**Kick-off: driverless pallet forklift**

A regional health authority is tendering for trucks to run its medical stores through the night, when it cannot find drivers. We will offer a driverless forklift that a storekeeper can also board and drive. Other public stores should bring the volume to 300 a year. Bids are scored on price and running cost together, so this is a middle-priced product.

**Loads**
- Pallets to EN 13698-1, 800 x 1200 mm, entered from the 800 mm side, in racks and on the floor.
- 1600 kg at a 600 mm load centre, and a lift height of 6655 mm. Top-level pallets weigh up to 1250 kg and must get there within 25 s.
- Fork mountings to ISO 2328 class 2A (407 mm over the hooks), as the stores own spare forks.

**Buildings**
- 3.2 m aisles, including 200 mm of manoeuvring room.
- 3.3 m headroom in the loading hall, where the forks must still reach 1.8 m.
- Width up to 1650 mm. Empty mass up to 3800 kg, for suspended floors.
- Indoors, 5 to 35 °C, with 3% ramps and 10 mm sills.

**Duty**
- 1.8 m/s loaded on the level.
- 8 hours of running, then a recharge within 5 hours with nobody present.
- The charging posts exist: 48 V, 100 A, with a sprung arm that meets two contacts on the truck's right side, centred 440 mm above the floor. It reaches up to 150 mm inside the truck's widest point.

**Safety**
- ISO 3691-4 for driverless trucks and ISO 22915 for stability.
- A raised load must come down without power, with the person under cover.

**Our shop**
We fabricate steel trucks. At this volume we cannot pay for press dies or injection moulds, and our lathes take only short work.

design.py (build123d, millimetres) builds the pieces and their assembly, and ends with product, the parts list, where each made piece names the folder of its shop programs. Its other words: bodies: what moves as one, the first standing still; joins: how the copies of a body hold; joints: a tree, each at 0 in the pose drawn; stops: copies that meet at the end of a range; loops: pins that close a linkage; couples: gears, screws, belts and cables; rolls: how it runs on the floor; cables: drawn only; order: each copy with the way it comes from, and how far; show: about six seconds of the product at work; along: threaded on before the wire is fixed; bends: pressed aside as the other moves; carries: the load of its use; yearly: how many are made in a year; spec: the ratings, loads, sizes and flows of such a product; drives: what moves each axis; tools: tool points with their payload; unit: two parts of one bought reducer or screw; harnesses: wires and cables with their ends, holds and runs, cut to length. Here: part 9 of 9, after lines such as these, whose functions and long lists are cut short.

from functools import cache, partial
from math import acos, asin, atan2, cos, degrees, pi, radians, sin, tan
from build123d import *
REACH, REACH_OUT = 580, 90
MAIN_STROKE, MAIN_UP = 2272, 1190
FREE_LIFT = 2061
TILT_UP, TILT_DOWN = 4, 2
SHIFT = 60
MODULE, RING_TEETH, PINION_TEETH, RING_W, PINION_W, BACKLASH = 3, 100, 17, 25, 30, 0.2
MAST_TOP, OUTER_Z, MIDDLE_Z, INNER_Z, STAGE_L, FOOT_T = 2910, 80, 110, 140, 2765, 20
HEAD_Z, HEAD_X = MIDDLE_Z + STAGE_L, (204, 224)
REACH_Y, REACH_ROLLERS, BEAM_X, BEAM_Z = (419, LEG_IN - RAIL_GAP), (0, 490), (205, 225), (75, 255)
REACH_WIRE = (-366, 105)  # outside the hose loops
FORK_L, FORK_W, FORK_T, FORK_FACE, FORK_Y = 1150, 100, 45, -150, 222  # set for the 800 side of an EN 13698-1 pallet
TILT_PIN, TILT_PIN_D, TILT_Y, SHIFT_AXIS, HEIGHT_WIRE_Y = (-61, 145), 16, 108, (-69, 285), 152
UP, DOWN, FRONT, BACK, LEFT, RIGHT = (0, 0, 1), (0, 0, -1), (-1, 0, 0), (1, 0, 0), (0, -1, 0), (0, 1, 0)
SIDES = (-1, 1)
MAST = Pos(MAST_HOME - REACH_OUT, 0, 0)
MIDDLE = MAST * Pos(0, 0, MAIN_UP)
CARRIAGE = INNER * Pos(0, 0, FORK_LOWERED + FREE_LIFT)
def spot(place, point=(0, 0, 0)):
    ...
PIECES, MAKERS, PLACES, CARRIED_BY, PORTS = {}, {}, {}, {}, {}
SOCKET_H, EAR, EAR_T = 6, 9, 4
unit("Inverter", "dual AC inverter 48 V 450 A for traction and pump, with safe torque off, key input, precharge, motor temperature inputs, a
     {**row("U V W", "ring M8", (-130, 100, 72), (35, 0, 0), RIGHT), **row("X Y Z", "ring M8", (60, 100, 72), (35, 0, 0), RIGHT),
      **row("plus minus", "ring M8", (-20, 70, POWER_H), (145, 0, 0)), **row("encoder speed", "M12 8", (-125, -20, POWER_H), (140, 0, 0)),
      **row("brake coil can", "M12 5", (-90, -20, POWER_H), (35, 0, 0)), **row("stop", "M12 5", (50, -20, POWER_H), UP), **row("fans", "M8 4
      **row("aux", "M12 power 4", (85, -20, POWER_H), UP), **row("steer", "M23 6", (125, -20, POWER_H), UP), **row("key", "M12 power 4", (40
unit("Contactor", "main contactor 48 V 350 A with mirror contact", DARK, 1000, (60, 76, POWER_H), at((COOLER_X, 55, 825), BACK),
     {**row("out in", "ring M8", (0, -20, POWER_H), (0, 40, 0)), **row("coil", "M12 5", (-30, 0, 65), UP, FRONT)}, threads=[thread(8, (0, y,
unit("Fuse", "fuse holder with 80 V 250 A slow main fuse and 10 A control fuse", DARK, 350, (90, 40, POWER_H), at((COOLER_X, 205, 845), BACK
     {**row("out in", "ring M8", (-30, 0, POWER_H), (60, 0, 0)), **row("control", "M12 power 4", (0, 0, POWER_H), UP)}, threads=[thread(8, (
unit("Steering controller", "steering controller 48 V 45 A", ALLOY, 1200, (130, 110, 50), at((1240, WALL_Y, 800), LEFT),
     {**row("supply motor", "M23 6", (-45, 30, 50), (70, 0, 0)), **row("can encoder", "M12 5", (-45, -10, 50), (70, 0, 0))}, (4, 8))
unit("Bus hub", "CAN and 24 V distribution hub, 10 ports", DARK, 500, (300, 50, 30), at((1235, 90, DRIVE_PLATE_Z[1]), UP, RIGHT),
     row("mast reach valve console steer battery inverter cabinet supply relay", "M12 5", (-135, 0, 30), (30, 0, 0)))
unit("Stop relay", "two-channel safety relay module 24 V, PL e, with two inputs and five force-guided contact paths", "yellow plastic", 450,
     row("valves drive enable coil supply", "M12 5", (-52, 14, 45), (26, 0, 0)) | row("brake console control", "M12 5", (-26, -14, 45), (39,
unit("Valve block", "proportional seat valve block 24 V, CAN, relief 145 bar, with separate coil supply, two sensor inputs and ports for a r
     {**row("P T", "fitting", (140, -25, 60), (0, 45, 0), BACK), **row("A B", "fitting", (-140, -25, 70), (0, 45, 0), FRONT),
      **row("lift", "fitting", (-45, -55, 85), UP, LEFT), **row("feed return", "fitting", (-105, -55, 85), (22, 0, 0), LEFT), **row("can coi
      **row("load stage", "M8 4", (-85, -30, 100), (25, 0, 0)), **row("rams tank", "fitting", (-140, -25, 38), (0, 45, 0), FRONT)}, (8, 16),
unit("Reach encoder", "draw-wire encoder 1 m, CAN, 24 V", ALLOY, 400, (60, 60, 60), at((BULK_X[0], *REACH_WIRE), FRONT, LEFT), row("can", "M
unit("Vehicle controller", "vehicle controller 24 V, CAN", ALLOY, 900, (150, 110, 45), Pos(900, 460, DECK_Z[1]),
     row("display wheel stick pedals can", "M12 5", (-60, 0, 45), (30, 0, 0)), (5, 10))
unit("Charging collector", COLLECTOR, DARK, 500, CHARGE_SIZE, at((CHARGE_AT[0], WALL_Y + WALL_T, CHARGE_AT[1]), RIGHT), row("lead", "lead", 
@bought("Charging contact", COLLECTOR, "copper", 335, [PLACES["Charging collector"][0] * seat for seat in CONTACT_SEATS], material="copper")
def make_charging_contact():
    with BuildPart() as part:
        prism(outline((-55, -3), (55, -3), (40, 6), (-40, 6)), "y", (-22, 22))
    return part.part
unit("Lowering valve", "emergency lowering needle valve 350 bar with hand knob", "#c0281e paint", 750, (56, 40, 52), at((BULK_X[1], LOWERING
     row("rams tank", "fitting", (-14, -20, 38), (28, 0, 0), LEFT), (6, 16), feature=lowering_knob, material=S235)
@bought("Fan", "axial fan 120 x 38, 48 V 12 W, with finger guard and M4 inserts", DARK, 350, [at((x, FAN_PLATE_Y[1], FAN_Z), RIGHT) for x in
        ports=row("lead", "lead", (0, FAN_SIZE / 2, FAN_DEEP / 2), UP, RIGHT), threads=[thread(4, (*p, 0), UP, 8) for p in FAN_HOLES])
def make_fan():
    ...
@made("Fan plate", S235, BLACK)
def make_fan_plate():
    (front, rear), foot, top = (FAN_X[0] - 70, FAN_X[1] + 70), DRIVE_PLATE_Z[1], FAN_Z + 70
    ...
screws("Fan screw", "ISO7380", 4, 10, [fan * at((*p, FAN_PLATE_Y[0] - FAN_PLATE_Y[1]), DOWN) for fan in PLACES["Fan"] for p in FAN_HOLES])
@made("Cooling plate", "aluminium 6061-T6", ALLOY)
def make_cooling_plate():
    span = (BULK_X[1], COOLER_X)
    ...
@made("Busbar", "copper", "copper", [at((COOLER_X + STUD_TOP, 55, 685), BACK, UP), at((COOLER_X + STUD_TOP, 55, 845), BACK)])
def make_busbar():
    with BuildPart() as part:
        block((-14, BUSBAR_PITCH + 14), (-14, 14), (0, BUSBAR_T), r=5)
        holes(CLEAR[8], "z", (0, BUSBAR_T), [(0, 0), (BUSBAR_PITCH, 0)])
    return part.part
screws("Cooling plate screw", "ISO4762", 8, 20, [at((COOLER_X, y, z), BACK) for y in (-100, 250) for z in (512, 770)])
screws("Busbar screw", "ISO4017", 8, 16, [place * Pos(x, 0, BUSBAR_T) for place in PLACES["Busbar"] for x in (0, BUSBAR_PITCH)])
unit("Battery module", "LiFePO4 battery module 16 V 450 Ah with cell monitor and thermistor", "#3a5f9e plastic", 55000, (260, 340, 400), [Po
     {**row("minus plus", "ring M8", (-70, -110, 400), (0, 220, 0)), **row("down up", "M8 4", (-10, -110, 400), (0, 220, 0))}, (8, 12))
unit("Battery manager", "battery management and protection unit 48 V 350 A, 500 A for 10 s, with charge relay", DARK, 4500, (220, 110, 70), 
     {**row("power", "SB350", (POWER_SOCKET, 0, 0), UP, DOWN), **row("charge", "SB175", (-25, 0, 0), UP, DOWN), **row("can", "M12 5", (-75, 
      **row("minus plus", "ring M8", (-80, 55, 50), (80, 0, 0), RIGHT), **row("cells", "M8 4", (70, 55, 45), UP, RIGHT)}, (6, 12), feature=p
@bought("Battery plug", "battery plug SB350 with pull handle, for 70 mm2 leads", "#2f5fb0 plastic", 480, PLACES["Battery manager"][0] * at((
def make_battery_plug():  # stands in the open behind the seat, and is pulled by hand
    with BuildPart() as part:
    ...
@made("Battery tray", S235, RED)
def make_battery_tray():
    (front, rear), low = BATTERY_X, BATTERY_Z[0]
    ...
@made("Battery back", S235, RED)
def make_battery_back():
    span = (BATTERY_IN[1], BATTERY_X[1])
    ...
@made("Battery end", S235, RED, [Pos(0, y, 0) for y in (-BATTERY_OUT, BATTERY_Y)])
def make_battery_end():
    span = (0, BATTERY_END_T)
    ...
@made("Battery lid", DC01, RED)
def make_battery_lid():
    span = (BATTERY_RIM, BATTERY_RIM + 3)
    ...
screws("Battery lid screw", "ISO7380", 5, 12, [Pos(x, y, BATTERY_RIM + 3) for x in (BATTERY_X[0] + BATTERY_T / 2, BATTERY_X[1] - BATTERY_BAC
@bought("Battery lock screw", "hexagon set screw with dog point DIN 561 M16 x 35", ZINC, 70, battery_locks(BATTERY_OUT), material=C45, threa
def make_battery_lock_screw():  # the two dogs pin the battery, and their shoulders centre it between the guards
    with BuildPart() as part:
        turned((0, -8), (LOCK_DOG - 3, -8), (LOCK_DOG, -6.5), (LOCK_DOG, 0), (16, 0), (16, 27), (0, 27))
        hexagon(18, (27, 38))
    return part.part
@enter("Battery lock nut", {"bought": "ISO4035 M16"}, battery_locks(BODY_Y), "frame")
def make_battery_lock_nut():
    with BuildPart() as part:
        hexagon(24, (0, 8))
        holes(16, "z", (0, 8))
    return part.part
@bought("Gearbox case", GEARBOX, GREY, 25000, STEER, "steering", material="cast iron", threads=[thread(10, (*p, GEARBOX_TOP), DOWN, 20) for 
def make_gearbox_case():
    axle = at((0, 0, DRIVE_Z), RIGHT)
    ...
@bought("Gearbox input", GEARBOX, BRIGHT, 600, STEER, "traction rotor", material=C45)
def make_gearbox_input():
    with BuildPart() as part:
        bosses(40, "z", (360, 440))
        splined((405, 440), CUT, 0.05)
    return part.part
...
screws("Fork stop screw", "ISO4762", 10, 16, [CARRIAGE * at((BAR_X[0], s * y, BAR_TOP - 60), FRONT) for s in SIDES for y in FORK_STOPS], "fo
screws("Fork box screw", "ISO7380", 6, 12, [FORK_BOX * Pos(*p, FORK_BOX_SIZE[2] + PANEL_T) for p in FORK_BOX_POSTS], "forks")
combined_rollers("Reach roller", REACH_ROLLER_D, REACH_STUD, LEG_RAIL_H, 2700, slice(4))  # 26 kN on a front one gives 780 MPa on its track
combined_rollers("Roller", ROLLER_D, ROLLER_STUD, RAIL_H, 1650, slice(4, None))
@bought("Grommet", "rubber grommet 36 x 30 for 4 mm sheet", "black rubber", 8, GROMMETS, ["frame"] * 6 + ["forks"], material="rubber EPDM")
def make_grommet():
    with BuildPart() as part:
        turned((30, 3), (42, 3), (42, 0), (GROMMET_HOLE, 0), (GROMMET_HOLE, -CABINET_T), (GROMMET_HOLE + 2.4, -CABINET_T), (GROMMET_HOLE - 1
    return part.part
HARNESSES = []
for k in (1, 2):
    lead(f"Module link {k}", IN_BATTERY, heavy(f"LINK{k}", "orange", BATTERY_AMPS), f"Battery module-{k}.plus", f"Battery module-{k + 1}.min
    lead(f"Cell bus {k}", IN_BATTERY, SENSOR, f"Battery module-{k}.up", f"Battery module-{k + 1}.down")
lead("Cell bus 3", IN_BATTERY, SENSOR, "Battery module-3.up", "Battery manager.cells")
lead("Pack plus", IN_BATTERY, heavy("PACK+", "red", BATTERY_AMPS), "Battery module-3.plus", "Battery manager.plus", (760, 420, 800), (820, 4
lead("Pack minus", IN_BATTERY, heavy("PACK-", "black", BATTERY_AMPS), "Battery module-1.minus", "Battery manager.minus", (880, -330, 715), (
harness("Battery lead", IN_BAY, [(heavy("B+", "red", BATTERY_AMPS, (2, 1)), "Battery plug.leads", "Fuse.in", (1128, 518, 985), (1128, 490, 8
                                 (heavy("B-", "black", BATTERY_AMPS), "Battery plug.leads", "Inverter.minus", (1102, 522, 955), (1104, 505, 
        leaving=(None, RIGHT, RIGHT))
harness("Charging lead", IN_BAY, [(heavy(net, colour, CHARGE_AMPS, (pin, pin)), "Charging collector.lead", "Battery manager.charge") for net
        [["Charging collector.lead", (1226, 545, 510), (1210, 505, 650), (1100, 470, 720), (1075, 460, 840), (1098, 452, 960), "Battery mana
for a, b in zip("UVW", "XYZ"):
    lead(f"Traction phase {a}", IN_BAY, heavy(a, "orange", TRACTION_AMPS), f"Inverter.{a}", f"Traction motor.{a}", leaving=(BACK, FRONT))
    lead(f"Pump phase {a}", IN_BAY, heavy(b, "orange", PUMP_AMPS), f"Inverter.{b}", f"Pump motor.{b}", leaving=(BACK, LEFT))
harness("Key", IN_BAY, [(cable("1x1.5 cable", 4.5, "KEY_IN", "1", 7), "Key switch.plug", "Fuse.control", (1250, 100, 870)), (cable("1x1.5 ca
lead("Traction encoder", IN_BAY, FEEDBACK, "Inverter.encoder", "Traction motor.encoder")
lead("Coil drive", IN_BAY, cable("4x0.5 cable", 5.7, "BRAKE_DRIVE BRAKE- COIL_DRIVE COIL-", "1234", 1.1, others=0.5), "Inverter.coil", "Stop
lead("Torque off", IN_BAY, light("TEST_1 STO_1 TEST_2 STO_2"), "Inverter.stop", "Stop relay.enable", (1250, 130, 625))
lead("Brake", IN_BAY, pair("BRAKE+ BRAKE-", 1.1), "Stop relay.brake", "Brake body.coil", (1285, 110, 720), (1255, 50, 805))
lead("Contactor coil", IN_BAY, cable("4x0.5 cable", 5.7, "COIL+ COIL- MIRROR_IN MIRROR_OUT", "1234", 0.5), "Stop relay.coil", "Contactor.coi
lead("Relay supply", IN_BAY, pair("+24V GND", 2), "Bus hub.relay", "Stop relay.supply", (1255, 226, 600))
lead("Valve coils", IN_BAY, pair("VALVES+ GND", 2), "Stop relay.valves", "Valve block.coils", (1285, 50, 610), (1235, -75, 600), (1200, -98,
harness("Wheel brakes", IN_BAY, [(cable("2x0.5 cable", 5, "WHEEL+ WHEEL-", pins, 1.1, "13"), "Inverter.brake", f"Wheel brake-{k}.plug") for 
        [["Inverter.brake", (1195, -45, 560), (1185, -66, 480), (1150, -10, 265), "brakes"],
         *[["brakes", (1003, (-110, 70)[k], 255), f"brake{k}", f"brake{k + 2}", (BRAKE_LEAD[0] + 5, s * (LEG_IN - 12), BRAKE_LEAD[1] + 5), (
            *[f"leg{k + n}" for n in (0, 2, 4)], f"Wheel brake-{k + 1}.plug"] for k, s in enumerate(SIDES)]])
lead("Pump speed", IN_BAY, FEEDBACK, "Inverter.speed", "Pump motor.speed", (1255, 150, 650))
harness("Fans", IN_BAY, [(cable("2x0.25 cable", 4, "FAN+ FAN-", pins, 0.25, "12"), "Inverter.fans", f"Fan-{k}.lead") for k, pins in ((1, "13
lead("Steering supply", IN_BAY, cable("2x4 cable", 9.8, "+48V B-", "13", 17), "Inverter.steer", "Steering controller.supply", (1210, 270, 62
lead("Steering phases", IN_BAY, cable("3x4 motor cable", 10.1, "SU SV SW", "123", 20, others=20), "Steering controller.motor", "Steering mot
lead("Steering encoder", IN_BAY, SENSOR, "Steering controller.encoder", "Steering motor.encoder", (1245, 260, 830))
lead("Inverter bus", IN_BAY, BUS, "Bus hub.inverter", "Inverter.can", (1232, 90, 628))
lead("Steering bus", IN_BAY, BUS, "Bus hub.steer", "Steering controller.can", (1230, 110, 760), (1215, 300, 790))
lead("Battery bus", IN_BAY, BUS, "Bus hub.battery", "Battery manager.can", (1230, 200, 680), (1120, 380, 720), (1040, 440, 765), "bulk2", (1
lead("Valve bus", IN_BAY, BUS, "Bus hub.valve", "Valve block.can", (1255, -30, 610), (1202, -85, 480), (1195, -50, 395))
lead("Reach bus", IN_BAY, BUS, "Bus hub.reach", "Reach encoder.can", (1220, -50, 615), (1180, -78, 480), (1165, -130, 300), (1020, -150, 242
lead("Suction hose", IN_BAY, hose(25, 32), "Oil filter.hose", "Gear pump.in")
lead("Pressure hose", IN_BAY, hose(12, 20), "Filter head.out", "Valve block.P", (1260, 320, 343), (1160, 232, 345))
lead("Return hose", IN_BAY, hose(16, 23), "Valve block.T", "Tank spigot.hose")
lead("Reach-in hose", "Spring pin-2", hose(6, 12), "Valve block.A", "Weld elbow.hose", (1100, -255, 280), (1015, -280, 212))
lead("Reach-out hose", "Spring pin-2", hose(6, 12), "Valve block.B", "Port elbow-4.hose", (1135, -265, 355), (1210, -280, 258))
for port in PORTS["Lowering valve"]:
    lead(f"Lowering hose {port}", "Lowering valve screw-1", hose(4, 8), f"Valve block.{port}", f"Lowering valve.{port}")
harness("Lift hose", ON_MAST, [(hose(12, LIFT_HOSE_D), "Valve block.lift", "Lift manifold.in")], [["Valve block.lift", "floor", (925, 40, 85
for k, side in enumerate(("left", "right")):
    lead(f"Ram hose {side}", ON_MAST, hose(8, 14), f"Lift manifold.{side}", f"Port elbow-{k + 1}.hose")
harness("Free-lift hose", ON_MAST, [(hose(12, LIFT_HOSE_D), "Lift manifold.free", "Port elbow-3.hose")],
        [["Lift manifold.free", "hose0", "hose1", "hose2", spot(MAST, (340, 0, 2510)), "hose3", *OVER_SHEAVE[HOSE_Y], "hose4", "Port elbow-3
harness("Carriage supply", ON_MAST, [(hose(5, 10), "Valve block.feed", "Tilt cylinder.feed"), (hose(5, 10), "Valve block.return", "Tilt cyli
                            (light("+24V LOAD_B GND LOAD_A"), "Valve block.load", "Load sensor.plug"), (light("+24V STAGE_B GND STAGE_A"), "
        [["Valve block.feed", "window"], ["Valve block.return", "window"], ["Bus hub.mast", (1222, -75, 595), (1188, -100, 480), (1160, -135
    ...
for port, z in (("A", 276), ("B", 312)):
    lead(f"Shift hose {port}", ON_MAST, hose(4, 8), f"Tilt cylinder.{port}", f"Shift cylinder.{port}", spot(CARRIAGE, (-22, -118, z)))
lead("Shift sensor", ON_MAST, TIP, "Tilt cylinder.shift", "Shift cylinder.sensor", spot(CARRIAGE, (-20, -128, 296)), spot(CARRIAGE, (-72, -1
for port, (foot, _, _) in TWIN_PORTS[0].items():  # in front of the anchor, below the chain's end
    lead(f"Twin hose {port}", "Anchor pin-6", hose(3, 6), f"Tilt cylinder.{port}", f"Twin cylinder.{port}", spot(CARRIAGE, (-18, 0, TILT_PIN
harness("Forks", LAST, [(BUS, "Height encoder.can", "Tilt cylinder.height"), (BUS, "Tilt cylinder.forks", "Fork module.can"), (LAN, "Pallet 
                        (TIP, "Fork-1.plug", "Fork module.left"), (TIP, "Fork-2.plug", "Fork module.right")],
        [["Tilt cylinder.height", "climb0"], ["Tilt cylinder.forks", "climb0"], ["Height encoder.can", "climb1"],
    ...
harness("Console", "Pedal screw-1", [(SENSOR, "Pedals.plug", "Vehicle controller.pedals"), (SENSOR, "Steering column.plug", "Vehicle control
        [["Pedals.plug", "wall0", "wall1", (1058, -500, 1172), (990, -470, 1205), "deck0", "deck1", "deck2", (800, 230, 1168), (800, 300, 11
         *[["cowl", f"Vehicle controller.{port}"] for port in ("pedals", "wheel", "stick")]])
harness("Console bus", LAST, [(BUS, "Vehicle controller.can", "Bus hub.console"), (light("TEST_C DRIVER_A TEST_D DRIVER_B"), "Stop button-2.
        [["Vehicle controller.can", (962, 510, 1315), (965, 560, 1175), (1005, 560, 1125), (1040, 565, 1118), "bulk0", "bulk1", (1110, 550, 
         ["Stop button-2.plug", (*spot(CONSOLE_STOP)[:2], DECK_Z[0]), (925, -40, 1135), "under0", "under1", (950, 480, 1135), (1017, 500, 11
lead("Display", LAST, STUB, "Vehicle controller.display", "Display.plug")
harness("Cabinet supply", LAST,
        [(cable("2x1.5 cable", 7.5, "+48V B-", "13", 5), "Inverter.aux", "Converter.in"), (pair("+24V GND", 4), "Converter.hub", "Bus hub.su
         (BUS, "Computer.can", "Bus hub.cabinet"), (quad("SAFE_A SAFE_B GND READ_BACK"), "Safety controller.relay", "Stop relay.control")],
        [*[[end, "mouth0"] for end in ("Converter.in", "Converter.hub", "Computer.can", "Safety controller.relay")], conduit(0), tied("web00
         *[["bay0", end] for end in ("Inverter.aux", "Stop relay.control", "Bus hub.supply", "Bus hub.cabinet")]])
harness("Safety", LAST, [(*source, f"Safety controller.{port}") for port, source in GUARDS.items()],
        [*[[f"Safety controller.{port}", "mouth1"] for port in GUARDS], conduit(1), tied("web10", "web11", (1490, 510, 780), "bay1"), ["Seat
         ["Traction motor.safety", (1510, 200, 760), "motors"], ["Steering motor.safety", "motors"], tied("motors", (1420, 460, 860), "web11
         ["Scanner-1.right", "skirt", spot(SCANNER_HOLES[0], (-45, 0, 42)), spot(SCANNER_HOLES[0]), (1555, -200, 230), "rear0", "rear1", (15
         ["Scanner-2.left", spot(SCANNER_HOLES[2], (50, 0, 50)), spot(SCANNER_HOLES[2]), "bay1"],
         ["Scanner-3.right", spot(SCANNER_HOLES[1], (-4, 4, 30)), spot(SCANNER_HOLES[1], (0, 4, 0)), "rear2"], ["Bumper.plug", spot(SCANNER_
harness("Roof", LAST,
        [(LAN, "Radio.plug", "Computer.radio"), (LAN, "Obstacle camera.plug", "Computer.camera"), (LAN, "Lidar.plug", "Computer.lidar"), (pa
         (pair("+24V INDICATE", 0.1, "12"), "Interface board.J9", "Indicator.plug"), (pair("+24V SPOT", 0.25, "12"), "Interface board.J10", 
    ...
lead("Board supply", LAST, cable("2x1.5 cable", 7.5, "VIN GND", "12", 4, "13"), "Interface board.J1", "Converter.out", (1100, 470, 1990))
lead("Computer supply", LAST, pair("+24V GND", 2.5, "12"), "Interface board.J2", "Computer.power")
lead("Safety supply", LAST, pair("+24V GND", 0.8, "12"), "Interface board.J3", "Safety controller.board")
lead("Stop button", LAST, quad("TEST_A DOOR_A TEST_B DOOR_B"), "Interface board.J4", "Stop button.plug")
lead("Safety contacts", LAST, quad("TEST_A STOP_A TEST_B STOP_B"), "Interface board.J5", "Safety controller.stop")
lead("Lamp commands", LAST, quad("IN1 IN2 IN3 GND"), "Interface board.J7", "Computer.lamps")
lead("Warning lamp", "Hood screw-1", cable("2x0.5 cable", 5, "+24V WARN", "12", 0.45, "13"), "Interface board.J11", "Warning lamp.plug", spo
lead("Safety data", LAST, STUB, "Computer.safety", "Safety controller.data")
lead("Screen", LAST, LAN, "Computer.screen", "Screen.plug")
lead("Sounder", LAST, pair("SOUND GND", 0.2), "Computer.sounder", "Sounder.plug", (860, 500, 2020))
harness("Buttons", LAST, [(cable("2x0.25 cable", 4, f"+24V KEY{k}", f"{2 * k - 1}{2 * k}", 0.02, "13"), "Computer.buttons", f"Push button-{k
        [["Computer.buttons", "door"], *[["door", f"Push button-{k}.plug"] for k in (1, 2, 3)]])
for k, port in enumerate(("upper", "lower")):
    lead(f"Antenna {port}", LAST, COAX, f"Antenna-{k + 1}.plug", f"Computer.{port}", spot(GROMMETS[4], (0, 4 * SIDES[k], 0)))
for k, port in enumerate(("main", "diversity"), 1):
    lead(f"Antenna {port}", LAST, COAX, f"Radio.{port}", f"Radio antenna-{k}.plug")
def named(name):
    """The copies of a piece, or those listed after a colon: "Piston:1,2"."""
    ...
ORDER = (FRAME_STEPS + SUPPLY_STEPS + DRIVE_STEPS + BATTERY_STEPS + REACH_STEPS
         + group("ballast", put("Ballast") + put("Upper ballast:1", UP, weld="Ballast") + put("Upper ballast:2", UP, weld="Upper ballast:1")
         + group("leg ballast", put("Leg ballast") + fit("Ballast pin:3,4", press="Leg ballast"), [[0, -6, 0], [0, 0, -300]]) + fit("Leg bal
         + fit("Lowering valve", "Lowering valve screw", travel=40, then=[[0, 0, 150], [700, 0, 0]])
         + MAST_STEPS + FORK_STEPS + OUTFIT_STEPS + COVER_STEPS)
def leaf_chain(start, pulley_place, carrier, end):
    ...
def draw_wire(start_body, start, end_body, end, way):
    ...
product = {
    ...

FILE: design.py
    "stops": [
        {"joint": "reach", "at": -REACH_OUT, "between": ["Piston-3", "Reach ram base-1"]},
        {"joint": "reach", "at": REACH - REACH_OUT, "between": ["Piston-3", "Ram gland-3"]},
        {"joint": "main lift", "at": -MAIN_UP, "between": ["Middle foot-1", "Buffer-1"]},
        {"joint": "main lift", "at": MAIN_STROKE - MAIN_UP, "between": ["Piston-1", "Ram gland-1"]},
        {"joint": "free lift", "at": -FREE_LIFT / 2, "between": ["Plunger guide-1", "Free ram base-1"]},
        {"joint": "free lift", "at": 0, "between": ["Plunger guide-1", "Free ram gland-1"]},
        *[{"joint": "side shift", "at": s * SHIFT, "between": ["Shift rod-1", "Shift cylinder-1"]} for s in SIDES],
        *[{"joint": fork, "at": end, "between": [f"Fork-{k + 1}", f"Fork stop screw-{2 * k + n + 1}"]} for k, fork in enumerate(FORK_BODIES) for n, end in enumerate(FORK_TRAVEL)],
        *[{"joint": latch, "at": end, "between": [f"Latch pin-{k + 1}", f"Fork latch-{k + 1}"]} for k, latch in enumerate(LATCH_BODIES) for end in (0, LATCH_LIFT)],
    ],
    "loops": [{"type": "slot", "between": ["tilt", rod], "at": spot(pin), "axis": RIGHT, "along": UP} for rod, pin in zip(TILT_RODS, PLACES["Tilt pin"])],
    "couples": [
        {"follows": "pinion", "drive": "steer", "ratio": -RING_TEETH / PINION_TEETH, "between": ["Steering pinion-1", "Ring gear-1"]},
        {"follows": "layshaft", "drive": "drive", "ratio": 17.96 / 3.5, "between": ["Gearbox layshaft-1", "Gearbox output-1"], "unit": True},
        {"follows": "traction rotor", "drive": "layshaft", "ratio": -3.5, "between": ["Gearbox input-1", "Gearbox layshaft-1"], "unit": True},
        {"follows": "inner lift", "drive": "main lift", "ratio": 1, "cable": True},
        {"follows": "carriage lift", "drive": "free lift", "ratio": 1, "cable": True},
    ],
    "rolls": {"along": FRONT, "wheels": [["drive", "Drive tyre-1"], *[[name, tyre] for name, tyre in zip(LOAD_WHEELS, named("Load tyre"))]], "driven_by": "drive"},
    # Cylinders are rated at 135 bar and peak at the relief's 145 bar; reach and side shift are given by their pull. With the rated
    # load, free lift needs 102 bar and at most 10 more in its DN12 hose, and main lift 117, so free lift rises first.
    "drives": [
        {"joint": "drive", "by": ["Traction motor-1", "Traction rotor-1"], "rated": 520, "peak": 1100, "speed": 668, "brake": True, "with": "steer"},
        {"joint": "steer", "by": ["Steering motor-1", "Steering shaft-1"], "rated": 320, "peak": 600, "speed": 90},
        {"joint": "reach", "by": ["Reach ram tube-1", "Piston-3"], "rated": 9500, "peak": 10200, "speed": 150, "brake": True},
        {"joint": "main lift", "by": ["Ram base-1", "Piston-1"], "rated": 53000, "peak": 56900, "speed": 175, "brake": True},
        {"joint": "free lift", "by": ["Free ram base-1", "Plunger-1"], "rated": 49000, "peak": 52600, "speed": 160, "brake": True},
        {"joint": "tilt", "by": ["Tilt cylinder-1", "Tilt rod-1"], "rated": 16900, "peak": 18200, "speed": 2, "brake": True},
        {"joint": "side shift", "by": ["Shift cylinder-1", "Shift rod-1"], "rated": 19800, "peak": 21300, "speed": 50, "brake": True},
    ],
    # Load chart: 1600 kg reached out up to 4.3 m of lift, falling to 1400 kg at full height. The controller refuses more by the load sensor
    # and the height encoder, ramps each cylinder before its ends, and travels at 0.3 m/s forks first, reached out, or with the stages up.
    "tools": [{"on": "Fork-1", "at": spot(CARRIAGE, (FORK_FACE - 600, 0, 0)), "payload_kg": 1600}],
    "carries": [{"on": named("Fork"), "newtons": 15700}],
    "cables": [
        *[leaf_chain(ANCHORS[k], PULLEYS[k], "middle", ANCHORS[k + 2]) for k in (0, 1)],
        leaf_chain(ANCHORS[4], PULLEYS[2], "plunger", ANCHORS[5]),
        draw_wire("frame", spot(PLACES["Reach encoder"][0], (0, 0, 60)), "reach", spot(MAST, (BEAM_X[1], *REACH_WIRE)), FRONT),
        draw_wire("reach", spot(STAGE_ENCODER, (0, DRUM_D / 2 - 12, DRUM_D + EAR_T)), "middle", spot(MIDDLE, (*STAGE_WIRE, HEAD_Z)), UP),
        draw_wire("carriage", spot(CARRIAGE, (-6, HEIGHT_WIRE_Y, 240)), "reach", spot(MAST, (-6, HEIGHT_WIRE_Y, OUTER_Z)), DOWN),
    ],
    "harnesses": HARNESSES,
    "order": ORDER,
    "show": [
        {"move": {"reach": REACH - REACH_OUT, "side shift": 40}, "seconds": 1},
        {"move": {"main lift": 60, "tilt": TILT_UP}, "seconds": 0.6},
        {"move": {"reach": -REACH_OUT, "side shift": 0}, "seconds": 1},
        {"move": {"main lift": -MAIN_UP}, "seconds": 0.8},
        {"move": {"free lift": (300 - FREE_LIFT) / 2}, "seconds": 1.3},
        {"move": {"steer": 60}, "seconds": 0.4},
        {"move": {"steer": 0}, "seconds": 0.4},
        {"move": {"drive": -400}, "seconds": 1.2},
    ],
    "spec": {"grams": 3300000, "size": [None, 1455, None], "volts": 48, "run_hours": 8},
}
